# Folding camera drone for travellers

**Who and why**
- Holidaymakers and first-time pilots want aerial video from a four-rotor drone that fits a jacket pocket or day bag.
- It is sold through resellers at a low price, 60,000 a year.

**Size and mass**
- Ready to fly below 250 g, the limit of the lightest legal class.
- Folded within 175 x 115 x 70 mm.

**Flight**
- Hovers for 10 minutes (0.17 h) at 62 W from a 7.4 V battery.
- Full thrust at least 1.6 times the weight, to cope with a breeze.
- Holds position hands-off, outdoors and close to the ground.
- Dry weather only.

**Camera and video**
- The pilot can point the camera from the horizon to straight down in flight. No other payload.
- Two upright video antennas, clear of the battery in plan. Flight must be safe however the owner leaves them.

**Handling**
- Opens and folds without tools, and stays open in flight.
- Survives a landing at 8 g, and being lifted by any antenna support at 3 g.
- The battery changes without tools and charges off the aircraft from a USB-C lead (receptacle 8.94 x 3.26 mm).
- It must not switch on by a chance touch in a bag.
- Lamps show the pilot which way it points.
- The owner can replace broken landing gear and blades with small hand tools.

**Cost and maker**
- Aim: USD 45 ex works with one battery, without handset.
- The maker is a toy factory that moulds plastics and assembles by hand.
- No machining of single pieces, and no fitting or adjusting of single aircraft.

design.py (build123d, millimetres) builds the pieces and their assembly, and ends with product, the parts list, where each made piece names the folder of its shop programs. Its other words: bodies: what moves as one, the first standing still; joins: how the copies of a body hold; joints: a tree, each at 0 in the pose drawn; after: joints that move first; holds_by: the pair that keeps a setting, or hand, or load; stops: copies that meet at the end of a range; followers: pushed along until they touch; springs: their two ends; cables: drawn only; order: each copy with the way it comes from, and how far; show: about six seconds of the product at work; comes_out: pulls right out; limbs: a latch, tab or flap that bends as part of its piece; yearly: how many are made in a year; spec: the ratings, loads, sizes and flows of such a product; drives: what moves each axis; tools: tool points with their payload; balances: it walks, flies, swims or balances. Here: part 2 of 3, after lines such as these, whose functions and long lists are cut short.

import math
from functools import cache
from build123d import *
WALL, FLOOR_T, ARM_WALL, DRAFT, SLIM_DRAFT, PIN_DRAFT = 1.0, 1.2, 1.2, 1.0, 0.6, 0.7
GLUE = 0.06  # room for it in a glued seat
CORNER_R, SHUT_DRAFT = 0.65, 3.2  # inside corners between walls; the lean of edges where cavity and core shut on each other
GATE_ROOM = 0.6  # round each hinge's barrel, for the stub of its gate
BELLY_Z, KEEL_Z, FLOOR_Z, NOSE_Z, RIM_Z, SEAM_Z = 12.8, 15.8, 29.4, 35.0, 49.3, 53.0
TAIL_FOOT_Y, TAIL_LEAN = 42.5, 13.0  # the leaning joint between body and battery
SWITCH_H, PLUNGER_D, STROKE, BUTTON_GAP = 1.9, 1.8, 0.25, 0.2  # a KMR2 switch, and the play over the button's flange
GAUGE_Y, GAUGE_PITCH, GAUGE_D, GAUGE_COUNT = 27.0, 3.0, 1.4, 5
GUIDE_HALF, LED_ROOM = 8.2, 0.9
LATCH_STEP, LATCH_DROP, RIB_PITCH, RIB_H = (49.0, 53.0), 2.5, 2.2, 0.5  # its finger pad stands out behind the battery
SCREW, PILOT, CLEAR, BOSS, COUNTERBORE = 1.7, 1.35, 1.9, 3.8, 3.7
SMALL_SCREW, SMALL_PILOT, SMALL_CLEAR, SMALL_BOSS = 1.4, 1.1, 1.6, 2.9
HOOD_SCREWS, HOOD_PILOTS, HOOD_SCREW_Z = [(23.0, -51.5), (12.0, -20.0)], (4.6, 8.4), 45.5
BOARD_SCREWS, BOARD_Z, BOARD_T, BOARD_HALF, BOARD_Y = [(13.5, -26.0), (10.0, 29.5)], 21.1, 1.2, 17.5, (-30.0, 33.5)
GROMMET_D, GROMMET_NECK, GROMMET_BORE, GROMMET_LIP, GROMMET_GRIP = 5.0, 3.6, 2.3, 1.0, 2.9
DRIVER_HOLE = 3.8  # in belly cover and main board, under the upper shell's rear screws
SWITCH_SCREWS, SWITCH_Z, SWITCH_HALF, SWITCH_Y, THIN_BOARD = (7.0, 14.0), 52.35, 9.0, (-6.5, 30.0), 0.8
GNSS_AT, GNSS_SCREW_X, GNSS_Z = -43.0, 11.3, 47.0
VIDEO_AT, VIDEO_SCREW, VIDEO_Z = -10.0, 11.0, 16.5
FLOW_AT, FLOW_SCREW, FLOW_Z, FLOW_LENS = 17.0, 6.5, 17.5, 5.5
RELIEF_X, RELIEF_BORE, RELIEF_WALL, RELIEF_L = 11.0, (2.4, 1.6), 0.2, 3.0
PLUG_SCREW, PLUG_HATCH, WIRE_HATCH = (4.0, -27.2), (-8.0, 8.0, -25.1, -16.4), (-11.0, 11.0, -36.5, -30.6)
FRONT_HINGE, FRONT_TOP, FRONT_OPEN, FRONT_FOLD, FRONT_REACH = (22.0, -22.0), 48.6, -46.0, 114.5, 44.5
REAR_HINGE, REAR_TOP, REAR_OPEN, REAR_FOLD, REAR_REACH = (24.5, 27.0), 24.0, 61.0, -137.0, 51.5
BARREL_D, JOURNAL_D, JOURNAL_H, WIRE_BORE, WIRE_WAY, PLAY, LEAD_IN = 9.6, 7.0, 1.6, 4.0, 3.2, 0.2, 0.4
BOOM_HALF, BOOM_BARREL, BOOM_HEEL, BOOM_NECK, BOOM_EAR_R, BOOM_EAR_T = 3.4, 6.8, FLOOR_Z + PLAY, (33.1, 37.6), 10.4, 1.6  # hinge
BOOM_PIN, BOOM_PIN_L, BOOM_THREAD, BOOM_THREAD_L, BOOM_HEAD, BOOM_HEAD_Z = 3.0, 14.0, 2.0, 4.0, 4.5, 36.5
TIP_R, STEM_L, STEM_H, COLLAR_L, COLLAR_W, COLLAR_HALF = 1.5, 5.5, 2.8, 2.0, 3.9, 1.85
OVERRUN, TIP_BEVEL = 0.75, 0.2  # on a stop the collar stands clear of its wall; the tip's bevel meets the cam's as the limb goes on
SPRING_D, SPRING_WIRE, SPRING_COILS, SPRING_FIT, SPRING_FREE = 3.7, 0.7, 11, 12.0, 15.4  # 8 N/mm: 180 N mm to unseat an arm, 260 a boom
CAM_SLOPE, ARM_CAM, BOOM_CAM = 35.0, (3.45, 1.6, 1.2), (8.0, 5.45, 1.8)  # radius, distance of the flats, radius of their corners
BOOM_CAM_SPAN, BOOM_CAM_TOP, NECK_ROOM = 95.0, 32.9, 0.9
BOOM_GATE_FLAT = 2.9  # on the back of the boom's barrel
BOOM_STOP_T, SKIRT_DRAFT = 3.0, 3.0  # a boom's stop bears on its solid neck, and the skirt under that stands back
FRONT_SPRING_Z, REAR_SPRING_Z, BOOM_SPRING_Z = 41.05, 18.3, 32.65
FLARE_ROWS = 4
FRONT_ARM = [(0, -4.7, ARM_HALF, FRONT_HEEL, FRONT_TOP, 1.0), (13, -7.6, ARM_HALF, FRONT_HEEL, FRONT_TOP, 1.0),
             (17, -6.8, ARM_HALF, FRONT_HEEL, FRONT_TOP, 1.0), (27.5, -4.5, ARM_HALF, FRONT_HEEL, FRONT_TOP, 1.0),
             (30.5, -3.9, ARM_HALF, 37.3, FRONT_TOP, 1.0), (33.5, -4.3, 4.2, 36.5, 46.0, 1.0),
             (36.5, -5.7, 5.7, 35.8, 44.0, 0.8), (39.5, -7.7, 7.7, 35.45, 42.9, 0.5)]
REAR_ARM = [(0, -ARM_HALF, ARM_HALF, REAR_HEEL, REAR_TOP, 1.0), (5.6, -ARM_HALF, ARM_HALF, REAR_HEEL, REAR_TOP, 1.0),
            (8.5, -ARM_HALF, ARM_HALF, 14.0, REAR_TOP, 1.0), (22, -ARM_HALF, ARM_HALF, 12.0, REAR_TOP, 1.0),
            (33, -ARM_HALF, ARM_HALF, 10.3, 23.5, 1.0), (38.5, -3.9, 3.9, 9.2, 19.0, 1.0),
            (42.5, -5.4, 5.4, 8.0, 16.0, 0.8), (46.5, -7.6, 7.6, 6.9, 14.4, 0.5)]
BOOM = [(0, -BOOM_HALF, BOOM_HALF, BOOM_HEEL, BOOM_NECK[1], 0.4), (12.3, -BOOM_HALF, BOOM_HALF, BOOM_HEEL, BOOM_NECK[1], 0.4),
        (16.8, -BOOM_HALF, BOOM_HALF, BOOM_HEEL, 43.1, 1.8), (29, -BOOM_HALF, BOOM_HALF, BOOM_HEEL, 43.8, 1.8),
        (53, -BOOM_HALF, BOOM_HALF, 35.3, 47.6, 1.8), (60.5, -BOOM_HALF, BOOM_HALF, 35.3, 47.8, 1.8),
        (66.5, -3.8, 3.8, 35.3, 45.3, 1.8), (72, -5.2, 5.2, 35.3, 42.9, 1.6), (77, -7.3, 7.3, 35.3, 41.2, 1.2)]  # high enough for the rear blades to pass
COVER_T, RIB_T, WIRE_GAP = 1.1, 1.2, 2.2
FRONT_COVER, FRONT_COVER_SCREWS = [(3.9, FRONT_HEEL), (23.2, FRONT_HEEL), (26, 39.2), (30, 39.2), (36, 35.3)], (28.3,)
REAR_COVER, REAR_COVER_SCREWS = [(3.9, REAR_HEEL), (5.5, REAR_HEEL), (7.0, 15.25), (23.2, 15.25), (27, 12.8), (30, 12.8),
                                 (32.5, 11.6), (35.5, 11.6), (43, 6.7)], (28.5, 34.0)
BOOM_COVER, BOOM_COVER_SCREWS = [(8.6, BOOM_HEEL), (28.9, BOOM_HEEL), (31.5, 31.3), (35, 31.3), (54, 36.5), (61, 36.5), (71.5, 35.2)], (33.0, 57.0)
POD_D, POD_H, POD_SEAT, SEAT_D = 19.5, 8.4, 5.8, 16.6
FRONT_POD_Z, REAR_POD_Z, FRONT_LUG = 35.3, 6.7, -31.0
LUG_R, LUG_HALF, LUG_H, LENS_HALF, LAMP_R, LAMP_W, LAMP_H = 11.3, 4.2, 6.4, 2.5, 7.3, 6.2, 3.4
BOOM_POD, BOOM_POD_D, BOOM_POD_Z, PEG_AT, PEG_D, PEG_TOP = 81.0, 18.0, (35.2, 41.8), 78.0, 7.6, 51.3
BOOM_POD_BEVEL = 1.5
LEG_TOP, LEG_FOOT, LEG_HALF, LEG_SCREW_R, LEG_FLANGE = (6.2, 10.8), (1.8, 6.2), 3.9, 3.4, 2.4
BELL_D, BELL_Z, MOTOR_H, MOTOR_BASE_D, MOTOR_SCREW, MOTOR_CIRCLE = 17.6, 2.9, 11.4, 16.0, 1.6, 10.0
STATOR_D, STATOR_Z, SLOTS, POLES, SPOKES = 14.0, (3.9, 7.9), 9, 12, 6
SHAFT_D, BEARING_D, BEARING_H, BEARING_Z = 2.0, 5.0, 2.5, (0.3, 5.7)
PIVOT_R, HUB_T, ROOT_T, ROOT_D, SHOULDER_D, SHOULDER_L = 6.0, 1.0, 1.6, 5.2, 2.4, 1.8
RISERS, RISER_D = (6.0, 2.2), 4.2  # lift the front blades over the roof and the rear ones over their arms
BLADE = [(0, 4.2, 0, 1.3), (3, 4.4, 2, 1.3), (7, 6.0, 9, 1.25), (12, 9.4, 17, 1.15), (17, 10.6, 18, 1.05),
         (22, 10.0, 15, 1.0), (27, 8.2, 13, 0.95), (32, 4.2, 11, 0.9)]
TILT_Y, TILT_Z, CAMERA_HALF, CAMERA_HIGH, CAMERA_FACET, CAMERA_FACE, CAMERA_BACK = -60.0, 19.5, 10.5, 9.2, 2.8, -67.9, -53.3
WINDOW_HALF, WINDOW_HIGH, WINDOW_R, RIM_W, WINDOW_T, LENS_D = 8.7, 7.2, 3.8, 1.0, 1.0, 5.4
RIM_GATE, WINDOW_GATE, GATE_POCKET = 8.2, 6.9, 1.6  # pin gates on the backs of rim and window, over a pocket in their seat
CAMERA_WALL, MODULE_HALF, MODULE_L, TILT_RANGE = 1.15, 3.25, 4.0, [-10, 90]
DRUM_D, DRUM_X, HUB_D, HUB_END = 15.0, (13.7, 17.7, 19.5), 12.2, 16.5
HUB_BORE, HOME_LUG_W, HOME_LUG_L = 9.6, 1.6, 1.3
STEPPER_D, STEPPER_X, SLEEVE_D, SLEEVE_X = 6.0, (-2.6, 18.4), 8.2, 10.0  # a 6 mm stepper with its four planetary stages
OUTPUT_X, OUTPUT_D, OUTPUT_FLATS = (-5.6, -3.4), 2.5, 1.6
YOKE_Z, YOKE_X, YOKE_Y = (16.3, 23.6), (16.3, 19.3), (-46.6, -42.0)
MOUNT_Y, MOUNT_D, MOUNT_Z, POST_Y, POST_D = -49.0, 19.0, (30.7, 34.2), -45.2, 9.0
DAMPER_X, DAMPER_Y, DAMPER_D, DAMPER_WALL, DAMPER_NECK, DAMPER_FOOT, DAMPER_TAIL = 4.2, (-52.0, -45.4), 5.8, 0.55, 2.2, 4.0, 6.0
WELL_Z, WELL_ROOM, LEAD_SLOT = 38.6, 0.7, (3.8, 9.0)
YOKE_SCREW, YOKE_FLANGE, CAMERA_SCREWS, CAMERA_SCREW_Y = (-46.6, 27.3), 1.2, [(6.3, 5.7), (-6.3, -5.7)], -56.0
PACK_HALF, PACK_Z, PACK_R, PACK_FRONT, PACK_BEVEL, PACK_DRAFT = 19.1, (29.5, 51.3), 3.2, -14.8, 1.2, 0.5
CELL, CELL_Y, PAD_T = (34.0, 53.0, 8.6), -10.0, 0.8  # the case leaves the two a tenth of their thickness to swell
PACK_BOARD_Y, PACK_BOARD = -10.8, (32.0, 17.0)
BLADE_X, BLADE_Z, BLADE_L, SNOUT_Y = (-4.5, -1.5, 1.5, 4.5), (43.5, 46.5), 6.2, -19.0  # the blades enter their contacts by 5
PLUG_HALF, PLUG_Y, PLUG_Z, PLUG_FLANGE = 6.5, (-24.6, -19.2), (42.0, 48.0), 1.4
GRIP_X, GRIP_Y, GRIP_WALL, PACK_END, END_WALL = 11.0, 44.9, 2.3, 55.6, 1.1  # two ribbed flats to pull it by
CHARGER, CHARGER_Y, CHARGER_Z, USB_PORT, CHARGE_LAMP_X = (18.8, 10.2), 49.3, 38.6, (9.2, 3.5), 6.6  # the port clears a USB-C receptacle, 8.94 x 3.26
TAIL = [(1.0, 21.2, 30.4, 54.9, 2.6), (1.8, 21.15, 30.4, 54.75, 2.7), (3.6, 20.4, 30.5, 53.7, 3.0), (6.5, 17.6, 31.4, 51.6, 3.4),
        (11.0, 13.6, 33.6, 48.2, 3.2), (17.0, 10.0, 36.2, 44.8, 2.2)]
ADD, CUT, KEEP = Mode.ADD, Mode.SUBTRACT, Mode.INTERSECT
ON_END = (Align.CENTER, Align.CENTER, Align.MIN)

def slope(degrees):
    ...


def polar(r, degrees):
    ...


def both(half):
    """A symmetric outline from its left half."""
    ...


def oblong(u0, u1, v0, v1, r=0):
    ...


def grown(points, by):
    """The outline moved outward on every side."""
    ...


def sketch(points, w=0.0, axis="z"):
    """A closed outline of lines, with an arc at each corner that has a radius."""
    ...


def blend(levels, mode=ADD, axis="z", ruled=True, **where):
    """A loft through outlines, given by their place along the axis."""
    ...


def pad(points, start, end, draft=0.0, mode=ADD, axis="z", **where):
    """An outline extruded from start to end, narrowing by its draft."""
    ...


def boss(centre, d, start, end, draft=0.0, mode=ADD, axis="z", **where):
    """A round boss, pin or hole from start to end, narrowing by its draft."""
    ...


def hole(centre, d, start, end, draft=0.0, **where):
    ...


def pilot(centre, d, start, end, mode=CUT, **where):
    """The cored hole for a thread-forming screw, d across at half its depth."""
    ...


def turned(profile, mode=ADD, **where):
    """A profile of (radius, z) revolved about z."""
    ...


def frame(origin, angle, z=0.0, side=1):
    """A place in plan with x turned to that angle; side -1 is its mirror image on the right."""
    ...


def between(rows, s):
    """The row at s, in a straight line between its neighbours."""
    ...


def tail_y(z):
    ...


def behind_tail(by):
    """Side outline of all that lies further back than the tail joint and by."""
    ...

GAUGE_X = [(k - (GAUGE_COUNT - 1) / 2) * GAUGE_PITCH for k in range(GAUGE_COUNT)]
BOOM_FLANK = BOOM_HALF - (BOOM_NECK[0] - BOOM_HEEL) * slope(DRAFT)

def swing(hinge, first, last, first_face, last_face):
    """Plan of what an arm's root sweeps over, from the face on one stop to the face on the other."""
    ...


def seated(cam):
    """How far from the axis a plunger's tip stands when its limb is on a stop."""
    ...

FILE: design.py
def make_light_guide():
    with BuildPart() as guide:
        pad(oblong(-GUIDE_HALF, GUIDE_HALF, -1.2, 1.2, 0.3), 0, 1.0)
        pad(oblong(GUIDE_HALF - 1, GUIDE_HALF, -1.2, 1.2, 0.3), 0, -LED_ROOM, twin=True)
        boss((0, 0), GAUGE_D, 1.0, 2.0, at=[Pos(x, 0) for x in GAUGE_X])
    return guide.part


# ---------------------------------------------------------------- arms and booms

FRONT_POD = frame((FRONT_REACH, 0), FRONT_LUG, FRONT_POD_Z)
REAR_POD = frame((REAR_REACH, 0), 0, REAR_POD_Z)
POD_ROOM = POD_SEAT - ARM_WALL
MOTOR_SCREWS = [Rot(0, 0, a) * Pos(MOTOR_CIRCLE / 2, 0) for a in (60, 180, 300)]
WIRE_SLOT = Rot(0, 0, 240) * Pos(6.6, 0)
LENS_WINDOW = oblong(LAMP_R + 2, LUG_R + 1, -LENS_HALF - 0.05, LENS_HALF + 0.05)  # at its top


# Each detent: its plunger's tip as drawn and when seated, and the height of its spring
FRONT_DETENT, REAR_DETENT = ((seated(ARM_CAM), seated(ARM_CAM), z) for z in (FRONT_SPRING_Z, REAR_SPRING_Z))
BOOM_DETENT = (BOOM_CAM[0], seated(BOOM_CAM), BOOM_SPRING_Z)


def plunger_stop(detent):
    """The wall that keeps a plunger in its limb while that is off the body."""
    return detent[1] + STEM_L - OVERRUN


def spring_ends(detent):
    return [detent[0] + STEM_L + COLLAR_L + s for s in (0, SPRING_FIT)]


def beam(rows, wall=0.0, mode=ADD, ruled=True, heel=None):
    """A limb's bevelled beam along x; with a wall, the channel in it, open below."""
    levels = {}
    for s, y0, y1, z0, z1, bevel in rows:
        z0, z1, bevel = z0 - 2 * wall, z1 - 1.25 * wall, bevel * (0.5 if wall else 1)
        edge = [(wall + (z - (heel or rows[0][3])) * slope(DRAFT) + inset, z) for z, inset in ((z0, 0), (z1 - bevel, 0), (z1, bevel))]
        levels[s] = [(y1 - d, z) for d, z in edge] + [(y0 + d, z) for d, z in reversed(edge)]
    blend(levels, mode, "x", ruled)


def limb(rows):
    """The beam, and its blend into the pod."""
    beam(rows[:1 - FLARE_ROWS])
    beam(rows[-FLARE_ROWS:], ruled=False, heel=rows[0][3])


def stretch(rows, start, end):
    return [between(rows, start), *[r for r in rows if start < r[0] < end], between(rows, end)]


def cover_screws(rows, cover, stations):
    """Where a cover's screws stand: beside one wall, so that the wires pass."""
    return [(s, between(rows, s)[2] - ARM_WALL - 1.5, between(cover, s)[1]) for s in stations]


def channel(rows, cover, stations, detent, end):
    """The room in a limb. Left standing are the bosses for the cover's screws and the spring's cradle, with a gap for the wires."""
    r, low, high = SMALL_BOSS / 2 - 0.1, min(row[3] for row in rows) - 3, max(row[4] for row in rows)
    start, seat, over, under = plunger_stop(detent), spring_ends(detent)[1], detent[2] + COLLAR_HALF + 0.1, detent[2] - COLLAR_HALF - 0.1
    with BuildPart() as room:
        beam(stretch(rows, start - 0.1, end + 0.1), ARM_WALL, heel=rows[0][3])
        pad(oblong(start - 0.05, end, -20, 20), low, high, SLIM_DRAFT, KEEP)
        for s, y, z in cover_screws(rows, cover, stations):
            pad([(s - r, y - r, r - 0.1), (s + r, y - r, r - 0.1), (s + r, y + 2.2), (s - r, y + 2.2)], z + COVER_T, high, -SLIM_DRAFT, CUT)
            pilot((s, y), SMALL_PILOT, z + COVER_T, z + COVER_T + 3.6, mode=ADD)
        pad(oblong(start - 1, seat + RIB_T, -3.2, -COLLAR_W / 2 - 0.3), under, high, -SLIM_DRAFT, CUT)
        for first, last, z, out in ((start - 1, start + 4, over, 2.8), (seat - 6, seat - 5, over, 2.8), (seat + 0.02, seat + RIB_T, under, 8)):
            for side in (1, -1):
                pad(oblong(first, last, side * WIRE_GAP / 2, side * out), z, high, -SLIM_DRAFT, CUT)
    return room.part


def stem_window(detent, start, low, high):
    pad(oblong(start, plunger_stop(detent) + 0.5, -TIP_R - 0.15, TIP_R + 0.15), low, high, SLIM_DRAFT, CUT)


def barrel_bore(heel, top, detent):
    """Room for journal and cam in an arm's root, the plunger's window, and the wires' flared way up through the upper journal."""
    r, bore, ceiling, end = (JOURNAL_D + PLAY) / 2, WIRE_BORE / 2, top - 1.25 * ARM_WALL, top + JOURNAL_H
    turned([(0, heel), (r + 0.3, heel), (r, heel + 0.3), (r - 0.08, ceiling), (bore + 0.7, ceiling), (bore, ceiling + 0.7),
            (bore, end - 0.3), (bore + 0.3, end), (0, end)], CUT)
    stem_window(detent, 2.8, heel - 2, ceiling)


def motor_arm(rows, cover, stations, detent, pod):
    heel, top, reach = rows[0][3], rows[0][4], pod.position.X
    with BuildPart() as arm:
        limb(rows)
        boss((0, 0), BARREL_D, heel, top, DRAFT)
        turned([(0, top), (JOURNAL_D / 2, top), (JOURNAL_D / 2, top + JOURNAL_H - 0.3), (JOURNAL_D / 2 - 0.3, top + JOURNAL_H), (0, top + JOURNAL_H)])
        turned([(0, 0), (POD_D / 2, 0), (POD_D / 2 - 0.15, POD_H, 0.4), (0, POD_H)], at=pod)
        blend({z: grown(oblong(7, LUG_R, -LUG_HALF, LUG_HALF, 0.8), -by) for z, by in ((0, 0), (LUG_H - 0.5, 0.1), (LUG_H, 0.5))}, at=pod)
        # Motor seat
        hole((0, 0), SEAT_D - 0.2, POD_SEAT, POD_H, -2, at=pod)
        hole((0, 0), BELL_D + 0.7, POD_H, POD_H + 6, -DRAFT, at=pod)
        hole((0, 0), POD_D - 2 * ARM_WALL, -1, POD_ROOM, DRAFT, at=pod)
        hole((0, 0), 3.8, POD_ROOM, POD_SEAT, at=pod)
        hole((0, 0), MOTOR_SCREW + 0.2, POD_ROOM, POD_SEAT, at=[pod * screw for screw in MOTOR_SCREWS])
        pad(oblong(-1.1, 1.1, -1.3, 1.3, 0.6), POD_ROOM, POD_SEAT, mode=CUT, at=pod * WIRE_SLOT)
        # Lamp pocket
        pad(oblong(LAMP_R - 1.1, 8.9, -LUG_HALF + 0.15, LUG_HALF - 0.15), COVER_T, POD_ROOM + 0.2, -SLIM_DRAFT, at=pod)
        pad(oblong(LAMP_R - 0.1, LUG_R - 1.1, -LAMP_W / 2 - 0.1, LAMP_W / 2 + 0.1), -0.5, POD_ROOM, SLIM_DRAFT, CUT, at=pod)
        pad(LENS_WINDOW, POD_ROOM, -0.5, -SHUT_DRAFT, CUT, at=pod)
        pad(oblong(LAMP_R - 1.5, LAMP_R + 1, -2.75, 2.75), -0.5, POD_ROOM, SLIM_DRAFT, CUT, at=pod)
        # Wire way
        add(channel(rows, cover, stations, detent, reach - 9.9), mode=CUT)
        pad(oblong(reach - 11, reach - 7, -2.4, 2.4), pod.position.Z - 1, pod.position.Z + POD_ROOM, SLIM_DRAFT, CUT)
        barrel_bore(heel, top, detent)
    return arm.part


def limb_cover(rows, cover, stations, detent, pod, pod_d):
    """The strip that closes a channel, the disc that closes its pod, and a tongue under the plunger, which the hinge's ear keeps in."""
    start, end, levels = plunger_stop(detent) + 0.15, pod.position.X - pod_d / 2 - 0.4, {}
    tongue = stretch(cover, cover[0][0], start + 0.1)
    for s in sorted({r[0] for r in cover + rows if start < r[0] < end - 1.5} | {start, end - 1.5}):
        (_, y0, y1, *_), z = between(rows, s), between(cover, s)[1]
        inset = ARM_WALL + 0.15 + (z + COVER_T - rows[0][3]) * slope(DRAFT)
        levels[s] = oblong(y0 + inset, y1 - inset, z, z + COVER_T)
    for s in (end - 1, cover[-1][0], end + 3):
        z = max(between(cover, s)[1], pod.position.Z)
        levels[s] = oblong(-2.2, 2.2, z, z + COVER_T)
    with BuildPart() as lid:
        blend(dict(sorted(levels.items())), axis="x")
        pad(tongue + [(s, z + COVER_T) for s, z in reversed(tongue)], -TIP_R, TIP_R, axis="y")
        boss((0, 0), pod_d - 2 * ARM_WALL - 0.3, 0, COVER_T, at=pod)
        for s, y, z in cover_screws(rows, cover, stations):
            hole((s, y), SMALL_CLEAR - 0.1, z - 1, z + 2)
    return lid.part


LAMP_TAB = oblong(6, LUG_R - 1.25, -LAMP_W / 2 + 0.05, LAMP_W / 2 - 0.05)
LEG_KEY = oblong(LEG_SCREW_R + 2.1, LEG_SCREW_R + 3.6, -1.2, 1.2)

@cache
def make_left_front_arm():
    with BuildPart() as arm:
        add(motor_arm(FRONT_ARM, FRONT_COVER, FRONT_COVER_SCREWS, FRONT_DETENT, FRONT_POD))
        boss((LEG_SCREW_R, 0), BOSS - 0.2, COVER_T, POD_ROOM + 0.2, -DRAFT, at=FRONT_POD)
        pilot((LEG_SCREW_R, 0), PILOT, COVER_T, POD_SEAT, at=FRONT_POD)
    return arm.part


def make_right_front_arm():
    with BuildPart() as arm:
        add(make_left_front_arm())
        mirror(about=Plane.XZ, mode=Mode.REPLACE)
    return arm.part


def make_rear_arm():
    with BuildPart() as arm:
        add(motor_arm(REAR_ARM, REAR_COVER, REAR_COVER_SCREWS, REAR_DETENT, REAR_POD))
    return arm.part


@cache
def make_left_front_cover():
    with BuildPart() as cover:
        add(limb_cover(FRONT_ARM, FRONT_COVER, FRONT_COVER_SCREWS, FRONT_DETENT, FRONT_POD, POD_D))
        pad(LAMP_TAB, 0, COVER_T, at=FRONT_POD)
        hole((LEG_SCREW_R, 0), CLEAR, -1, 2, at=FRONT_POD)
        pad(grown(LEG_KEY, 0.1), -1, 2, mode=CUT, at=FRONT_POD)
    return cover.part


def make_right_front_cover():
    with BuildPart() as cover:
        add(make_left_front_cover())
        mirror(about=Plane.XZ, mode=Mode.REPLACE)
    return cover.part


def make_rear_cover():
    with BuildPart() as cover:
        add(limb_cover(REAR_ARM, REAR_COVER, REAR_COVER_SCREWS, REAR_DETENT, REAR_POD, POD_D))
        pad(LAMP_TAB, 0, COVER_T, at=REAR_POD)
    return cover.part


def make_boom():
    (low, high), (neck, top), r, pod = BOOM_POD_Z, BOOM_NECK, PEG_D / 2, BOOM_POD_D / 2
    with BuildPart() as boom:
        limb(BOOM)
        turned([(0, low), (pod, low), (pod - 0.1, high - BOOM_POD_BEVEL), (pod - 0.1 - BOOM_POD_BEVEL, high), (0, high)], at=Pos(BOOM_POD, 0))
        pad(oblong(BOOM_POD + 8, BOOM_POD + pod + 0.7, -3, 3, 0.5), low, high - BOOM_POD_BEVEL - 0.3, DRAFT)
        turned([(0, high - 1), (r, high - 1), (r - 0.3, PEG_TOP - 1.5), (r - 1.3, PEG_TOP), (1.7, PEG_TOP), (1.5, PEG_TOP - 0.4), (0, PEG_TOP - 0.4)],
               at=Pos(PEG_AT, 0))
        turned([(0, low - 1), (pod - ARM_WALL, low - 1), (pod - ARM_WALL - 0.1, high - BOOM_POD_BEVEL - 0.5),
                (pod - BOOM_POD_BEVEL - 0.6, high - ARM_WALL), (0, high - ARM_WALL)], CUT, at=Pos(BOOM_POD, 0))
        hole((PEG_AT, 0), PEG_D - 2 * ARM_WALL, high - 2, PEG_TOP - 1.7, 1.5)
        # Its neck bridges the cam, and the antenna's lead leaves by a slot in it
        hole((0, 0), 2 * BOOM_CAM[0] + NECK_ROOM, FLOOR_Z, neck, DRAFT)
        for side in (1, -1):
            blend({s: [(side * (BOOM_FLANK + out + (z - neck) * slope(SKIRT_DRAFT)), z) for z in (FLOOR_Z, neck + 0.2)] + [(side * 5, neck + 0.2), (side * 5, FLOOR_Z)]
                   for s, out in ((BOOM_CAM[0] - 1, 0), (BOOM_EAR_R + 0.4, 0), (BOOM_EAR_R + 1.6, 0.3))}, CUT, "x")
        for end in (FLOOR_Z, top):
            boss((0, 0), BOOM_BARREL, neck, end, SLIM_DRAFT)
            pad(oblong(-BOOM_BARREL, -BOOM_GATE_FLAT, -BOOM_HALF, BOOM_HALF), neck, end, -SLIM_DRAFT, CUT)
        add(channel(BOOM, BOOM_COVER, BOOM_COVER_SCREWS, BOOM_DETENT, BOOM_POD - 5.4), mode=CUT)
        stem_window(BOOM_DETENT, seated(BOOM_CAM) - OVERRUN - PLAY, FLOOR_Z, BOOM_SPRING_Z - COLLAR_HALF + STEM_H + 0.1)
        pad([(BOOM_BARREL / 2 + 0.2, neck - 1), (BOOM_BARREL / 2 + 0.3, neck + 0.4), (6, neck + 1.8), (9, top - 1.6), (13, top - 1.6), (13, neck - 1)],
            -0.6, 0.6, mode=CUT, axis="y")
        hole((0, 0), BOOM_PIN + 0.08, FLOOR_Z, top)
        hole((0, 0), BOOM_HEAD + PLAY, BOOM_HEAD_Z - PLAY / 2, top)
    return boom.part


def make_boom_cover():
    with BuildPart() as cover:
        add(limb_cover(BOOM, BOOM_COVER, BOOM_COVER_SCREWS, BOOM_DETENT, Pos(BOOM_POD, 0, BOOM_POD_Z[0]), BOOM_POD_D))
    return cover.part


def leg_section(z, wall=0.0):
    """The leg's section at that height under the pod; with a wall, the channel in its back."""
    _, back, front, half = between([(-FRONT_POD_Z, *LEG_FOOT, LEG_HALF - 0.2), (0, *LEG_TOP, LEG_HALF)], z)
    back, front, half, r = back - wall, front - wall, half - wall, 1.0 - wall / 2
    return [(back, -half), (front, 0.15 - half, r), (front, half - 0.15, r), (back, half)]


def make_leg():
    sole = -FRONT_POD_Z
    with BuildPart() as leg:
        blend({z: leg_section(z) for z in (sole, 0)})
        blend({z: leg_section(z, ARM_WALL) for z in (sole - 1, -LEG_FLANGE)}, CUT)
        pad([(0, sole), (LEG_FOOT[1], sole + 0.1), (LEG_FOOT[1] + 1, sole + 1.2), (LEG_FOOT[1] + 1, sole - 1), (0, sole - 1)], -5, 5, mode=CUT, axis="y")
        # Its flange stands under the pod, so that a broken leg comes off by one screw
        pad([(LEG_SCREW_R - 2.3, -LEG_HALF + 0.3, 1.5), (LEG_TOP[0] + 0.5, -LEG_HALF + 0.1), (LEG_TOP[0] + 0.5, LEG_HALF - 0.1),
             (LEG_SCREW_R - 2.3, LEG_HALF - 0.3, 1.5)], -LEG_FLANGE, 0)
        pad(LEG_KEY, 0, COVER_T - 0.2)
        hole((LEG_SCREW_R, 0), CLEAR, -LEG_FLANGE, 1)
    return leg.part


def make_lamp_lens():
    with BuildPart() as lens:
        pad(oblong(LUG_R - 2.2, LUG_R - 1.2, -LAMP_W / 2, LAMP_W / 2), COVER_T, POD_ROOM - 0.15)
        pad(oblong(LUG_R - 1.2, LUG_R + 0.05, -LENS_HALF, LENS_HALF), COVER_T, POD_ROOM - 0.15)
        blend({LUG_R + 0.05: oblong(-LAMP_W / 2, LAMP_W / 2, -1.0, LUG_H - 1.0, 0.5),
               LUG_R + 1.25: oblong(0.3 - LAMP_W / 2, LAMP_W / 2 - 0.3, -0.7, LUG_H - 1.3, 0.3)}, axis="x")
    return lens.part


def make_hinge_plunger():
    with BuildPart() as plunger:
        pad([(0, -TIP_R, TIP_R - 0.01), (STEM_L, -TIP_R), (STEM_L, TIP_R), (0, TIP_R, TIP_R - 0.01)], COLLAR_HALF - STEM_H, COLLAR_HALF)
        chamfer(plunger.edges().filter_by(GeomType.CIRCLE), TIP_BEVEL)
        pad(oblong(STEM_L, STEM_L + COLLAR_L, -COLLAR_W / 2, COLLAR_W / 2), -COLLAR_HALF, COLLAR_HALF)
        boss((0, 0), SPRING_D - 2 * SPRING_WIRE - PLAY, STEM_L + COLLAR_L, STEM_L + COLLAR_L + 1.5, 12, axis="x")  # centres the spring
    return plunger.part


def ring(outside, bore, height):
    with BuildPart() as part:
        Cylinder(outside / 2, height, align=ON_END)
        Cylinder(bore / 2, height, align=ON_END, mode=CUT)
    return part.part


def make_hinge_spring():
    return ring(SPRING_D, SPRING_D - 2 * SPRING_WIRE, SPRING_FIT)


# ---------------------------------------------------------------- motor and rotor

PIVOTS = [Pos(0, side * PIVOT_R) for side in (1, -1)]


def make_motor_stator():
    with BuildPart() as stator:
        Cylinder(MOTOR_BASE_D / 2, 2.0, align=ON_END)
        Cylinder(BEARING_D / 2 + 0.7, BEARING_Z[1] + BEARING_H, align=ON_END)
        with BuildSketch(Plane.XY.offset(STATOR_Z[0])):
            Circle(STATOR_D / 2)
            Circle(STATOR_D / 2 - 0.6, mode=CUT)
            with PolarLocations(STATOR_D / 2, SLOTS, 180 / SLOTS):
                Rectangle(2, 1.1, mode=CUT)
            Circle(3.7)
            with PolarLocations(5.1, SLOTS):
                Rectangle(3.2, 1.1)
        extrude(amount=STATOR_Z[1] - STATOR_Z[0])
        hole((0, 0), BEARING_D - 1, 0, MOTOR_H)
        hole((0, 0), BEARING_D, 0, BEARING_Z[0] + BEARING_H)
        hole((0, 0), BEARING_D, BEARING_Z[1], MOTOR_H)
        hole((0, 0), MOTOR_SCREW, 0, 2, at=MOTOR_SCREWS)
        pad(oblong(5.4, 9, -1.4, 1.4, 0.6), 0, 2, mode=CUT, at=[Rot(0, 0, a) for a in (0, 120, 240)])
    return stator.part


def make_motor_winding():
    low, high = STATOR_Z
    with BuildPart() as winding:
        teeth = [Rot(0, 0, k * 360 / SLOTS) for k in range(SLOTS)]
        blend({3.8: oblong(-1.2, 1.2, low - 1, high + 1, 1.0), 6.1: oblong(-1.8, 1.8, low - 1.3, high + 1.4, 1.5)}, axis="x", at=teeth)
        pad(oblong(-0.55, 0.55, low, high), 3, 7, mode=CUT, axis="x", at=teeth)
        turned([(3.4, low - 0.9), (4.1, low - 0.9), (4.1, low - 0.2), (3.4, low - 0.2)])
    return winding.part


def make_motor_bell():
    r, cap = BELL_D / 2, MOTOR_H - 1.6
    with BuildPart() as bell:
        turned([(0, -0.6), (1.6, -0.6), (1.6, BEARING_Z[0] - 0.05), (SHAFT_D / 2 - 0.02, BEARING_Z[0] - 0.05),
                (SHAFT_D / 2 - 0.02, BEARING_Z[1] + BEARING_H + 0.05), (1.6, BEARING_Z[1] + BEARING_H + 0.05), (2.4, cap), (r - 0.55, cap),
                (r - 0.55, BELL_Z), (r - 0.1, BELL_Z), (r - 0.1, cap - 0.35), (r - 0.25, cap - 0.2), (r, cap - 0.05), (r, MOTOR_H - 0.25),
                (r - 0.25, MOTOR_H), (SHAFT_D / 2, MOTOR_H), (SHAFT_D / 2, MOTOR_H - 1), (0, MOTOR_H - 1)])
        with BuildSketch(Plane.XY.offset(cap)) as windows:
            Circle(r - 1.2)
            Circle(2.9, mode=CUT)
            with PolarLocations(5, SPOKES, 90):
                Rectangle(7, 1.3, mode=CUT)
            with Locations(*PIVOTS):
                Circle(1.45, mode=CUT)
        extrude(amount=2, mode=CUT)
        hole((0, 0), MOTOR_SCREW, cap, MOTOR_H, at=PIVOTS)
    return bell.part


def make_motor_magnets():
    r = BELL_D / 2 - 0.55
    with BuildPart() as magnets:
        with BuildSketch(Plane.XY.offset(STATOR_Z[0] - 0.2)):
            Circle(r)
            Circle(STATOR_D / 2 + 0.2, mode=CUT)
            with PolarLocations(r - 1.2, POLES):
                Rectangle(2, 0.7, mode=CUT)
        extrude(amount=STATOR_Z[1] - STATOR_Z[0] + 0.4)
    return magnets.part


def make_motor_bearing():
    return ring(BEARING_D, SHAFT_D, BEARING_H)


HUB_END_R, HUB_HOLE = 2.4, MOTOR_SCREW + 0.1
HUB = both([(HUB_END_R, -PIVOT_R - HUB_END_R, 2.3), (HUB_END_R, 2 - PIVOT_R, 1), (1.2, 3.2 - PIVOT_R, 1),
            (1.2, PIVOT_R - 3.2, 1), (HUB_END_R, PIVOT_R - 2, 1), (HUB_END_R, PIVOT_R + HUB_END_R, 2.3)])


def make_rotor_hub():
    with BuildPart() as hub:
        pad(HUB, 0, HUB_T)
        hole((0, 0), HUB_HOLE, 0, HUB_T, at=PIVOTS)
    return hub.part


def riser(height):
    """Two posts under the hub, a web between them, and a spigot for the bell's centre."""
    with BuildPart() as part:
        boss((0, 0), RISER_D, 0, height, SLIM_DRAFT, at=PIVOTS)
        pad(oblong(-0.8, 0.8, -PIVOT_R, PIVOT_R), 0, height, SLIM_DRAFT)
        boss((0, 0), SHAFT_D + 1, 0, height, SLIM_DRAFT)
        turned([(0, -0.9), (SHAFT_D / 2 - 0.33, -0.9), (SHAFT_D / 2 - 0.03, -0.6), (SHAFT_D / 2 - 0.03, 0), (0, 0)])
        hole((0, 0), HUB_HOLE, 0, height, -SLIM_DRAFT, at=PIVOTS)
    return part.part


def make_front_riser():
    return riser(RISERS[0])


def make_rear_riser():
    return riser(RISERS[1])


def blade_stations():
    """Each section's trailing edge, middle and leading edge as (y, z) on the underside, and its thickness."""
    for s, chord, pitch, thick in BLADE:
        (y, z), camber = polar(chord / 2, pitch), 0.002 * chord * (pitch + 2)
        middle = ROOT_T / 2 - 2 / 3 * camber - 0.46 * thick
        yield s, [(-y, middle - z), (0, middle + camber), (y, middle + z)], thick


@cache
def make_anticlockwise_blade():
    sections = []
    for s, line, thick in blade_stations():
        under, over = ([Vector(s, y, z + k * t) for (y, z), t in zip(line, (0.7 * thick, thick, 0.8 * thick))] for k in (0, 1))
        sections.append(Wire([Edge.make_three_point_arc(*under), Edge.make_line(under[2], over[2]),
                              Edge.make_three_point_arc(*over[::-1]), Edge.make_line(over[0], under[0])]))
    with BuildPart() as blade:
        add(Solid.make_loft(sections))
        Cylinder(ROOT_D / 2, ROOT_T, align=ON_END)
        hole((0, 0), SHOULDER_D + 0.2, 0, ROOT_T)
    return blade.part


def make_clockwise_blade():
    with BuildPart() as blade:
        add(make_anticlockwise_blade())
        mirror(about=Plane.XZ, mode=Mode.REPLACE)
    return blade.part


PIVOT_HEAD, PIVOT_HEAD_H, PIVOT_GRIP, PIVOT_KEY, PIVOT_SOCKET = 4.2, 0.9, 1.6, 1.3, 1.0


def pivot_tip(riser_h):
    return -SHOULDER_L - HUB_T - riser_h - PIVOT_GRIP


def blade_screw_profile(thread, riser_h):
    tip = pivot_tip(riser_h)
    return [(0, tip), (thread / 2 - 0.15, tip), (thread / 2, tip + 0.2), (thread / 2, -SHOULDER_L), (SHOULDER_D / 2, -SHOULDER_L),
            (SHOULDER_D / 2, 0), (PIVOT_HEAD / 2, 0), (PIVOT_HEAD / 2, PIVOT_HEAD_H - 0.3), (PIVOT_HEAD / 2 - 0.3, PIVOT_HEAD_H), (0, PIVOT_HEAD_H)]


def pivot_screw(riser_h):
    with BuildPart() as screw:
        turned(blade_screw_profile(MOTOR_SCREW, riser_h))
        with BuildSketch(Plane.XY.offset(PIVOT_HEAD_H)):
            RegularPolygon(PIVOT_KEY / 2, 6, major_radius=False)
        extrude(amount=-PIVOT_SOCKET, mode=CUT)
    return screw.part


def make_long_blade_screw():
    return pivot_screw(RISERS[0])


def make_blade_screw():
    return pivot_screw(RISERS[1])


# ---------------------------------------------------------------- camera (origin on the tilt axis) and yoke

TILT = Pos(0, TILT_Y, TILT_Z)
FACE, BACK = CAMERA_FACE - TILT_Y, CAMERA_BACK - TILT_Y
CAMERA = both([(CAMERA_HALF - CAMERA_FACET, -CAMERA_HIGH, 2), (CAMERA_HALF, CAMERA_FACET - CAMERA_HIGH, 2),
               (CAMERA_HALF, CAMERA_HIGH - CAMERA_FACET, 2), (CAMERA_HALF - CAMERA_FACET, CAMERA_HIGH, 2)])
WINDOW = oblong(-WINDOW_HALF, WINDOW_HALF, -WINDOW_HIGH, WINDOW_HIGH, WINDOW_R)
WINDOW_SEAT = FACE + WINDOW_T - 0.1


def camera_half(way, outside, inside):
    """One half of the housing, on that side of the tilt axis, with its half of both hubs and of the drive shaft's seat."""
    with BuildPart() as hubs:
        boss((0, 0), DRUM_D - 0.2, CAMERA_HALF - 1, DRUM_X[0] - PLAY, axis="x", twin=True)
        boss((0, 0), HUB_D, CAMERA_HALF, HUB_END, axis="x", twin=True)
        pad(oblong(-HUB_END, HUB_END, -10, 10), 0, way * 10, SLIM_DRAFT, KEEP, "y")
        blend({0: oblong(DRUM_X[0] - PLAY, 18, -10, 10), way * 10: oblong(DRUM_X[0] - 2 * PLAY, 18, -10, 10)}, CUT, "y", twin=True)
        boss((0, 0), HUB_D, CAMERA_HALF, HUB_END - 0.1, axis="x", twin=True)
        pad(oblong(-20, 20, -10, 10), 0, -way * 10, mode=CUT, axis="y")
    with BuildPart() as half:
        blend(outside, axis="y")
        add(hubs.part)
        blend(inside, CUT, "y")
        hole((0, 0), HUB_BORE, 8, HUB_END + 1, axis="x", twin=True)
        pad(oblong(*OUTPUT_X, -3.4, 3.4), 0, list(inside)[-1] + way * 0.2, -SLIM_DRAFT, axis="y")
        pad(oblong(OUTPUT_X[0] - 1, OUTPUT_X[1] + 1, -OUTPUT_D / 2 - 0.15, OUTPUT_D / 2 + 0.15), 0, way * OUTPUT_FLATS / 2, mode=CUT, axis="y")
    return half.part


def make_camera_front():
    floor, seat = WINDOW_SEAT + WALL, CAMERA_SCREW_Y - TILT_Y - WALL
    with BuildPart() as front:
        add(camera_half(-1, {0: CAMERA, FACE + 1.6: grown(CAMERA, -0.1), FACE: grown(CAMERA, -0.8)},
                        {0: grown(CAMERA, -CAMERA_WALL), floor: grown(CAMERA, -CAMERA_WALL - 0.15)}))
        pad(grown(WINDOW, 0.1), FACE - 1, WINDOW_SEAT, mode=CUT, axis="y")
        hole((0, 0), LENS_D + 0.2, FACE, floor + 1, axis="y")
        pad(oblong(WINDOW_GATE - GATE_POCKET, CAMERA_HALF - 0.6, -GATE_POCKET, GATE_POCKET), floor - 0.1, floor + GATE_ROOM / 2, DRAFT, axis="y")
        pad(oblong(WINDOW_GATE - GATE_POCKET / 2, WINDOW_HALF + 0.1, -GATE_POCKET / 2, GATE_POCKET / 2), WINDOW_SEAT, WINDOW_SEAT + GATE_ROOM, mode=CUT, axis="y")
        for at in CAMERA_SCREWS:
            boss(at, SMALL_BOSS + 0.4, seat, floor - 0.2, -SLIM_DRAFT, axis="y")
            pilot(at, SMALL_PILOT, seat, seat - 4, axis="y")
        # The lug that the stepper homes by
        pad(oblong(-HUB_END - HOME_LUG_L, 0.5 - HUB_END, -HOME_LUG_W / 2, HOME_LUG_W / 2), -HUB_BORE / 2, 0.15 - HUB_D / 2, axis="y")
    return front.part


def squat(outline, by):
    return [(x, z - math.copysign(by, z), r) for x, z, r in outline]


def make_camera_back():
    seat = CAMERA_SCREW_Y - TILT_Y
    with BuildPart() as back:
        add(camera_half(1, {0: CAMERA, BACK - 2.3: grown(CAMERA, -0.1), BACK: squat(grown(CAMERA, -0.5), 1.0)},
                        {0: grown(CAMERA, -CAMERA_WALL), BACK - 2.6: grown(CAMERA, -CAMERA_WALL - 0.1),
                         BACK - CAMERA_WALL: squat(grown(CAMERA, -CAMERA_WALL - 0.4), 0.7)}))
        for at in CAMERA_SCREWS:
            boss(at, 4.9, seat - WALL, BACK - 0.9, -DRAFT, axis="y")
            hole(at, 2.9, seat, BACK + 1, -DRAFT, axis="y")
            hole(at, SMALL_CLEAR, seat - 2, seat, axis="y")
    return back.part


def make_window_rim():
    with BuildPart() as rim:
        pad(WINDOW, 0, WINDOW_T + 0.1)
        pad(grown(WINDOW, -RIM_W), 0, WINDOW_T + 0.1, mode=CUT)
    return rim.part


def make_camera_window():
    with BuildPart() as window:
        pad(grown(WINDOW, -RIM_W - 0.1), 0, WINDOW_T)
        turned([(0, 0), (3.0, 0), (3.0, 0.5), (4.1, WINDOW_T), (0, WINDOW_T)], CUT)
    return window.part


DRUM = (TILT_Y, TILT_Z)
YOKE_PEG = (MOUNT_Y - MOUNT_D / 2 + 1.7, sum(MOUNT_Z) / 2)
# The room before the crossbar and under the post, which widens toward the middle
YOKE_GAP = oblong(TILT_Y, YOKE_Y[0], YOKE_Z[0] - 0.1, YOKE_Z[1] + 0.1)
YOKE_FRONT = {0: grown(YOKE_GAP, YOKE_X[0] * slope(SHUT_DRAFT)), YOKE_X[0]: YOKE_GAP}


def damper_slot(y):
    r = DAMPER_FOOT / 2
    mouth, end = r + (DAMPER_X + 1) * slope(SHUT_DRAFT), r - r * slope(SHUT_DRAFT)
    return [(-1, y - mouth), (DAMPER_X + r, y - end, r - 0.05), (DAMPER_X + r, y + end, r - 0.05), (-1, y + mouth)]


@cache
def yoke_half():
    """Drum, arm, crossbar, post and mounting disc on the left of the middle."""
    (z0, z1), (x0, x1), (y0, y1), (m0, m1) = YOKE_Z, YOKE_X, YOKE_Y, MOUNT_Z
    wedge = lambda low, high: [(0, low), (12, low + 0.15), (12, high - 0.15), (0, high)]
    with BuildPart() as disc:
        boss((0, MOUNT_Y), MOUNT_D, m0, m1)
        pad(wedge(m0, m1), -70, -30, mode=KEEP, axis="y")
    with BuildPart() as room:
        boss((0, MOUNT_Y), MOUNT_D - 2 * CAMERA_WALL, m0, m1)
        pad(wedge(m0 + CAMERA_WALL, m1 - CAMERA_WALL), -70, -30, mode=KEEP, axis="y")
        turned([(0, z1 - 1.5), (1.5, z1 - 1.4), (1.5, z1 + 1.8), (POST_D / 2 - CAMERA_WALL, z1 + 1.9), (POST_D / 2 - CAMERA_WALL, m0 + 1.5), (0, m0 + 1.5)],
               at=Pos(0, POST_Y))
        for at, d in ((YOKE_SCREW, 4.6), (YOKE_PEG, 3.0)):
            hole(at, d, 0, 8, -DRAFT, axis="x")  # leaves a boss
    with BuildPart() as yoke:
        add(disc.part)
        turned([(0, z1 - 0.3), (POST_D / 2 - 0.6, z1 + 0.3), (POST_D / 2, z1 + 1), (POST_D / 2, m0 + 0.5), (0, m0 + 0.5)], at=Pos(0, POST_Y))
        blend({0: oblong(y0 + 0.2, y1 + 0.2, z0 - 0.2, z1 + 0.2), x0: oblong(y0, y1, z0, z1)}, axis="x")
        blend(YOKE_FRONT, CUT, "x")
        pad([(x0, TILT_Y + 5), (x1, TILT_Y + 5), (x1, y1 - 3.2, 1), (x0, y1)], z0, z1)
        turned([(0, DRUM_X[0]), (DRUM_D / 2, DRUM_X[0]), (DRUM_D / 2 - 0.05, DRUM_X[1]), (DRUM_D / 2 - 0.25, DRUM_X[1]),
                (DRUM_D / 2 - 0.3, DRUM_X[2] - 0.8), (DRUM_D / 2 - 1.1, DRUM_X[2]), (0, DRUM_X[2])], at=TILT * Rot(0, 90, 0))
        pad(oblong(-12, 0, -70, -30), 10, 40, mode=CUT)
        # Pivot bore and the cable's way
        add(room.part, mode=CUT)
        blend({0: oblong(y0 - 1, y1 - 1.0, z0 + 1.0, z1 - 1.0), x0: oblong(y0 - 1, y1 - 1.3, z0 + 1.2, z1 - 1.2)}, CUT, "x")
        pad([(DRUM_X[0], TILT_Y + 3), (x1 - CAMERA_WALL, TILT_Y + 3), (x1 - CAMERA_WALL, y1 - 3.7), (x0, y1 - 1.7), (DRUM_X[0], y1 - 1.7)],
            TILT_Z - 1.4, TILT_Z + 1.4, mode=CUT)
        hole(DRUM, HUB_D + PLAY + 0.1, DRUM_X[0], HUB_END + 0.2, DRAFT, axis="x")
        for y in DAMPER_Y:
            pad(damper_slot(y), m1 - 1.5, m1 + 1, mode=CUT)
    return yoke.part


def stepper_case(play=0.0, draft=0.0):
    """The stepper's round case has a flat on top, which keys it."""
    with BuildPart() as case:
        boss(DRUM, STEPPER_D + 2 * play, *STEPPER_X[::-1], -draft, axis="x")
        pad(oblong(TILT_Y - 5, TILT_Y + 5, TILT_Z + STEPPER_D / 2 - 0.3 + play, TILT_Z + 6), *STEPPER_X[::-1], draft, CUT, "x")
    return case.part


def make_left_yoke():
    with BuildPart() as yoke:
        add(yoke_half())
        # The stepper's sleeve reaches into the camera's hub, and is slit for the leads
        boss(DRUM, SLEEVE_D, SLEEVE_X, HUB_END + 0.3, -DRAFT, axis="x")
        add(stepper_case(GLUE / 2, SLIM_DRAFT), mode=CUT)
        pad(oblong(TILT_Y + 2, TILT_Y + HUB_D / 2, TILT_Z - 1.2, TILT_Z + 1.2), YOKE_X[1] - CAMERA_WALL, SLEEVE_X - 1, -SLIM_DRAFT, CUT, "x")
        pilot(YOKE_SCREW, SMALL_PILOT, 0, 3.3, axis="x")
        hole(YOKE_PEG, 1.4, 0, 1.5, axis="x")
    return yoke.part


def make_right_yoke():
    up, down = 180 + TILT_RANGE[0], 180 + TILT_RANGE[1] + 3
    with BuildPart() as lug_way:
        pad(swing(DRUM, up, down, [(0, -HOME_LUG_W / 2), (9, -HOME_LUG_W / 2)], [(0, HOME_LUG_W / 2), (9, HOME_LUG_W / 2)]),
            HUB_END, HUB_END + HOME_LUG_L + PLAY + 0.1, axis="x")
        boss(DRUM, HUB_D + 0.1, HUB_END, DRUM_X[2], mode=KEEP, axis="x")
    with BuildPart() as yoke:
        add(yoke_half())
        hole(DRUM, HUB_BORE - 0.6, HUB_END, STEPPER_X[1], DRAFT, axis="x")
        add(lug_way.part, mode=CUT)
        hole(YOKE_SCREW, SMALL_CLEAR, 0, 2, axis="x")
        hole(YOKE_SCREW, 2.8, YOKE_FLANGE, 6, -DRAFT, axis="x")
        boss(YOKE_PEG, 1.2, 0, -1.2, axis="x")
        mirror(about=Plane.YZ, mode=Mode.REPLACE)
    return yoke.part


DAMPER_LOW = MOUNT_Z[1] - WELL_Z - 0.05
DAMPER_BORE = DAMPER_FOOT / 2 - DAMPER_WALL
DAMPER_HOLLOW = [(DAMPER_BORE, DAMPER_LOW - CAMERA_WALL - 0.8), (DAMPER_BORE, DAMPER_LOW + 0.5), (DAMPER_D / 2 - DAMPER_WALL, DAMPER_LOW + 0.8, 0.7),
                 (DAMPER_D / 2 - DAMPER_WALL, -0.9, 0.7), (DAMPER_NECK / 2, -DAMPER_WALL), (0, -DAMPER_WALL)]


def make_damper():
    r, neck, foot, low, under = DAMPER_D / 2, DAMPER_NECK / 2, DAMPER_FOOT / 2, DAMPER_LOW, DAMPER_LOW - CAMERA_WALL
    with BuildPart() as damper:
        turned([*DAMPER_HOLLOW, (0, DAMPER_TAIL), (0.55, DAMPER_TAIL), (0.7, FLOOR_T + 1.6), (neck + 0.5, FLOOR_T + 0.5), (neck + 0.5, FLOOR_T), (neck, FLOOR_T),
                (neck, 0), (neck + 0.6, 0), (r, -0.45, 1.2), (r, low + 0.3, 0.9), (foot, low), (foot, under), (foot + 0.55, under), (foot + 0.55, under - 0.8)])
    return damper.part


def make_tilt_stepper():
    with BuildPart() as case:
        add(stepper_case())
        hole(DRUM, OUTPUT_D + 0.06, STEPPER_X[0], STEPPER_X[0] + 3, axis="x")
    return case.part


def make_tilt_shaft():
    with BuildPart() as shaft:
        boss((0, 0), OUTPUT_D, OUTPUT_X[0], STEPPER_X[0] + 2.95, axis="x")
        for side in (1, -1):
            pad(oblong(side * OUTPUT_FLATS / 2, side * OUTPUT_D, -OUTPUT_D, OUTPUT_D), OUTPUT_X[0], OUTPUT_X[1] + 0.2, mode=CUT, axis="x")
    return shaft.part


LENS_FACE = WINDOW_SEAT - 0.3


def make_camera_module():
    with BuildPart() as module:
        pad(oblong(-MODULE_HALF, MODULE_HALF, -MODULE_HALF, MODULE_HALF, 0.4), WINDOW_SEAT + WALL, LENS_FACE + MODULE_L, axis="y")
        boss((0, 0), LENS_D, WINDOW_SEAT + WALL, LENS_FACE, axis="y")  # M5 lens
        hole((0, 0), LENS_D - 1.2, LENS_FACE, LENS_FACE + 1.2, axis="y")
    return module.part


def make_camera_lens():
    with BuildPart() as lens:
        turned([(0, 0), (LENS_D / 2 - 0.6, 0), (LENS_D / 2 - 0.6, 1.1, 0.9), (0, 1.1)])
    return lens.part


# ---------------------------------------------------------------- battery and electrics

PACK = oblong(-PACK_HALF, PACK_HALF, *PACK_Z, PACK_R)
PACK_MIDDLE = sum(PACK_Z) / 2
SOCKET = oblong(-PLUG_HALF, PLUG_HALF, BLADE_Z[0] - 1, BLADE_Z[1] + 1, 0.5)
SHOULDER = CELL_Y + CELL[1] + PAD_T  # the cap's face that the cells bear on
PORT_Z = CHARGER_Z + THIN_BOARD + 1.65


def tail_section(row, wall=0.0, ahead=0.0):
    """A section of the battery's tail, leaning as its joint does."""
    behind, half, low, high, facet = row
    outline = grown(both([(half, low, 2.0), (half, high - facet * 0.6, 2.5), (half - facet * 1.4, high, 6)]), -wall)
    return sketch([(x, z, r) for x, z, r in outline], 0, "y").transform_geometry(
        Matrix([[1, 0, 0, 0], [0, 1, -slope(TAIL_LEAN), tail_y(0) + behind - ahead], [0, 0, 1, 0]]))


def pack_sections(wall, front, bevel):
    """The case's outside or its inside, with draft and a bevel round the front."""
    back = TAIL_FOOT_Y + 2
    taper = wall + (back - front - bevel) * slope(PACK_DRAFT)
    return {back: grown(PACK, -wall), front + bevel: grown(PACK, -taper), front: grown(PACK, -taper - bevel)}

def make_battery_case():
    snout = grown(SOCKET, WALL + 0.2)
    with BuildPart() as case:
        blend(pack_sections(0, PACK_FRONT, PACK_BEVEL), axis="y")
        pad(behind_tail(TAIL[0][0]), -30, 30, mode=CUT, axis="x")
        add(Solid.make_loft([tail_section(TAIL[0]), tail_section(TAIL[0], ahead=0.9)], ruled=True))
        blend({PACK_FRONT + 0.5: snout, SNOUT_Y + LEAD_IN: grown(snout, -0.07), SNOUT_Y: grown(snout, -0.07 - LEAD_IN)}, axis="y")
        blend(pack_sections(0.95, PACK_FRONT + WALL, PACK_BEVEL - 0.4), CUT, "y")
        pad(grown(SOCKET, 0.1), SNOUT_Y + WALL, PACK_FRONT + 2, -DRAFT, CUT, "y")
        for x in BLADE_X:
            slot = oblong(x - 0.55, x + 0.55, BLADE_Z[0] - 0.4, BLADE_Z[1] + 0.4)
            blend({SNOUT_Y: grown(slot, LEAD_IN), SNOUT_Y + LEAD_IN: slot, SNOUT_Y + 2: slot}, CUT, "y")
        pad([(tail_y(z) + behind, z) for z, behind in ((34, 0.5), (34, 1.8), (48, 1.8), (48, 0.5))], 18.4, 19.4, axis="x", twin=True)  # centres the cap
        for side in (1, -1):
            pad(oblong(9.5, 10.5, PACK_MIDDLE + side * 7.6, PACK_MIDDLE + side * 9.8), PACK_FRONT + 0.8, PACK_BOARD_Y - THIN_BOARD, axis="y", twin=True)
    return case.part


def cap_room():
    """The hollow behind the cells, with a groove on each side for the charge board."""
    inner, end = GRIP_X - GRIP_WALL, PACK_END - END_WALL
    with BuildPart() as room:
        add(Solid.make_loft([tail_section(TAIL[0], 1.3, 0.1), *[tail_section(row, 1.45) for row in TAIL[2:]]], ruled=True))
        pad(both([(30, 30), (30, SHOULDER), (inner, SHOULDER), (inner - 0.15, end)]), FLOOR_Z, 60, mode=KEEP)
        pad(oblong(-CHARGER[0] / 2 - 0.2, CHARGER[0] / 2 + 0.2, CHARGER_Z - 0.18, CHARGER_Z + THIN_BOARD + 0.18), SHOULDER - 0.1, end, SLIM_DRAFT, axis="y")
    return room.part


def make_battery_cap():
    ribs = [(GRIP_X + dx, GRIP_Y + k * RIB_PITCH + dy) for k in (1, 2, 3) for dx, dy in ((0, -0.65), (RIB_H, -0.45), (RIB_H, 0.45), (0, 0.65))]
    with BuildPart() as cap:
        add(Solid.make_loft([tail_section(row) for row in TAIL], ruled=True))
        pad([(30, GRIP_Y - 0.25), (GRIP_X, GRIP_Y), *ribs, (GRIP_X, PACK_END), (0, PACK_END), (0, 70), (30, 70)], FLOOR_Z, 60, mode=CUT, twin=True)
        add(cap_room(), mode=CUT)
        pad(oblong(-12, 12, PACK_Z[0] + 1.1, PACK_Z[0] + 2.1), TAIL_FOOT_Y + 1.5, TAIL_FOOT_Y - 0.2, axis="y")  # tongue into the case
        pad(oblong(-USB_PORT[0] / 2, USB_PORT[0] / 2, PORT_Z - USB_PORT[1] / 2, PORT_Z + USB_PORT[1] / 2, 0.4), PACK_END - END_WALL, PACK_END, mode=CUT, axis="y")
        hole((CHARGE_LAMP_X, PORT_Z - 0.8), 1.0, PACK_END - END_WALL, PACK_END, axis="y")
    return cap.part


def make_cell():
    with BuildPart() as cell:
        pad(oblong(-CELL[0] / 2, CELL[0] / 2, 0, CELL[2], 2.2), 0, CELL[1], axis="y")
    return cell.part


CELL_PAD, TAIL_PAD = oblong(-10, 10, -7, 7, 2), oblong(-16, 16, -3, 3, 1.5)


def foam_pad(outline):
    with BuildPart() as foam:
        pad(outline, 0, PAD_T)
    return foam.part


def make_cell_pad():
    return foam_pad(CELL_PAD)


def make_tail_pad():
    return foam_pad(TAIL_PAD)


def bare_board(outline, thickness, holes=(), d=0.0):
    with BuildPart() as board:
        pad(outline, 0, thickness)
        for at in holes:
            hole(at, d, 0, thickness)
    return board.part


MAIN_BOARD, MAIN_HOLES = oblong(-BOARD_HALF, BOARD_HALF, *BOARD_Y, 2), both(BOARD_SCREWS)
SWITCH_BOARD, SWITCH_HOLES = oblong(-SWITCH_HALF, SWITCH_HALF, *SWITCH_Y, 1.5), [(0, y) for y in SWITCH_SCREWS]
BATTERY_BOARD = oblong(-PACK_BOARD[0] / 2, PACK_BOARD[0] / 2, -PACK_BOARD[1] / 2, PACK_BOARD[1] / 2, 2)
CHARGE_BOARD = oblong(-CHARGER[0] / 2, CHARGER[0] / 2, -CHARGER[1] / 2, CHARGER[1] / 2, 1)
LAMP_BOARD = oblong(-LAMP_W / 2, LAMP_W / 2, -LAMP_H / 2, LAMP_H / 2, 0.3)


def make_main_board():
    with BuildPart() as board:
        add(bare_board(MAIN_BOARD, BOARD_T, MAIN_HOLES, GROMMET_NECK))
        hole(HOOD_SCREWS[1], DRIVER_HOLE, 0, BOARD_T, twin=True)
    return board.part


def make_switch_board():
    return bare_board(SWITCH_BOARD, THIN_BOARD, SWITCH_HOLES, SMALL_CLEAR)


def make_battery_board():
    return bare_board(BATTERY_BOARD, THIN_BOARD)


def make_charge_board():
    return bare_board(CHARGE_BOARD, THIN_BOARD)


def make_lamp_board():
    return bare_board(LAMP_BOARD, THIN_BOARD)


def make_grommet():
    r, neck, bore = GROMMET_D / 2, GROMMET_NECK / 2, GROMMET_BORE / 2
    with BuildPart() as grommet:
        turned([(bore, -GROMMET_LIP), (r, -GROMMET_LIP, 0.4), (r, 0), (neck, 0), (neck, BOARD_T), (r, BOARD_T),
                (r, BOARD_T + GROMMET_LIP, 0.4), (bore, BOARD_T + GROMMET_LIP)])
    return grommet.part


def make_wire_sleeve():
    half = RELIEF_BORE[1] / 2
    bore = oblong(-half, RELIEF_BORE[0] - half, -half, half, 0.5)
    with BuildPart() as sleeve:
        pad(grown(bore, RELIEF_WALL), -RELIEF_L / 2, RELIEF_L / 2)
        pad(bore, -RELIEF_L, RELIEF_L, mode=CUT)
    return sleeve.part


def make_battery_plug():
    face, tip = PLUG_Y[1], PLUG_Y[1] + BLADE_L
    with BuildPart() as plug:
        pad(oblong(-PLUG_HALF, PLUG_HALF, *PLUG_Y, 0.5), *PLUG_Z)
        pad(oblong(-PLUG_HALF, PLUG_HALF, PLUG_SCREW[1] - 2.2, PLUG_Y[0] + 2, 1), PLUG_Z[0], PLUG_Z[0] + PLUG_FLANGE)
        hole(PLUG_SCREW, CLEAR, *PLUG_Z, twin=True)
        for x in BLADE_X:
            pad([(face, BLADE_Z[0]), (tip, BLADE_Z[0], 0.8), (tip, BLADE_Z[1], 0.8), (face, BLADE_Z[1])], x - 0.3, x + 0.3, axis="x")
    return plug.part


def make_battery_socket():
    with BuildPart() as socket:
        pad(SOCKET, SNOUT_Y + WALL + 0.05, PACK_BOARD_Y - THIN_BOARD, axis="y")
        for x in BLADE_X:
            pad(oblong(x - 0.3, x + 0.3, BLADE_Z[0] - 0.2, BLADE_Z[1] + 0.2), SNOUT_Y, PLUG_Y[1] + BLADE_L + 0.5, mode=CUT, axis="y")
    return socket.part


def make_tact_switch():
    with BuildPart() as switch:
        Box(4.2, 2.8, SWITCH_H - 0.5, align=ON_END)
        hole((0, 0), PLUNGER_D + 0.06, 0.3, SWITCH_H)
    return switch.part


def make_switch_plunger():
    with BuildPart() as plunger:
        boss((0, 0), PLUNGER_D, 0.3 + STROKE, SWITCH_H)
    return plunger.part


def make_satellite_module():
    with BuildPart() as module:
        add(bare_board(oblong(-13.2, 13.2, -10, 10, 1), THIN_BOARD, both([(GNSS_SCREW_X, 0)]), SMALL_CLEAR))
        pad(oblong(-9, 9, -9, 9, 1.5), THIN_BOARD, THIN_BOARD + 4)  # ceramic patch
        pad(oblong(-7, 7, -7, 4, 0.5), 0, -1.8)  # receiver's can
        pad(oblong(-4, 4, 6, 10), 0, -2.9)  # six-pin socket
    return module.part


def make_video_module():
    with BuildPart() as module:
        add(bare_board(oblong(-9.5, 9.5, -13, 13, 1), THIN_BOARD, [(0, VIDEO_SCREW), (0, -VIDEO_SCREW)], SMALL_CLEAR))
        pad(oblong(-9, 9, -8, 8, 0.5), THIN_BOARD, THIN_BOARD + 1.6)  # can
        pad(oblong(3, 9, 9, 12.5), THIN_BOARD, THIN_BOARD + 1.8, twin=True)  # sockets
    return module.part


def make_flow_module():
    with BuildPart() as module:
        add(bare_board(oblong(-8.5, 8.5, -6, 6, 1), THIN_BOARD, both([(FLOW_SCREW, 0)]), SMALL_CLEAR))
        pad(oblong(-3.5, 3.5, -3.5, 3.5, 0.5), 0, -2)
        boss((0, 0), FLOW_LENS, 0, BELLY_Z + 0.3 - FLOW_Z)
    return module.part


def make_antenna():
    with BuildPart() as antenna:
        Cylinder(2.25, PEG_TOP - 1.8 - BOOM_POD_Z[0] - COVER_T, align=ON_END)
    return antenna.part
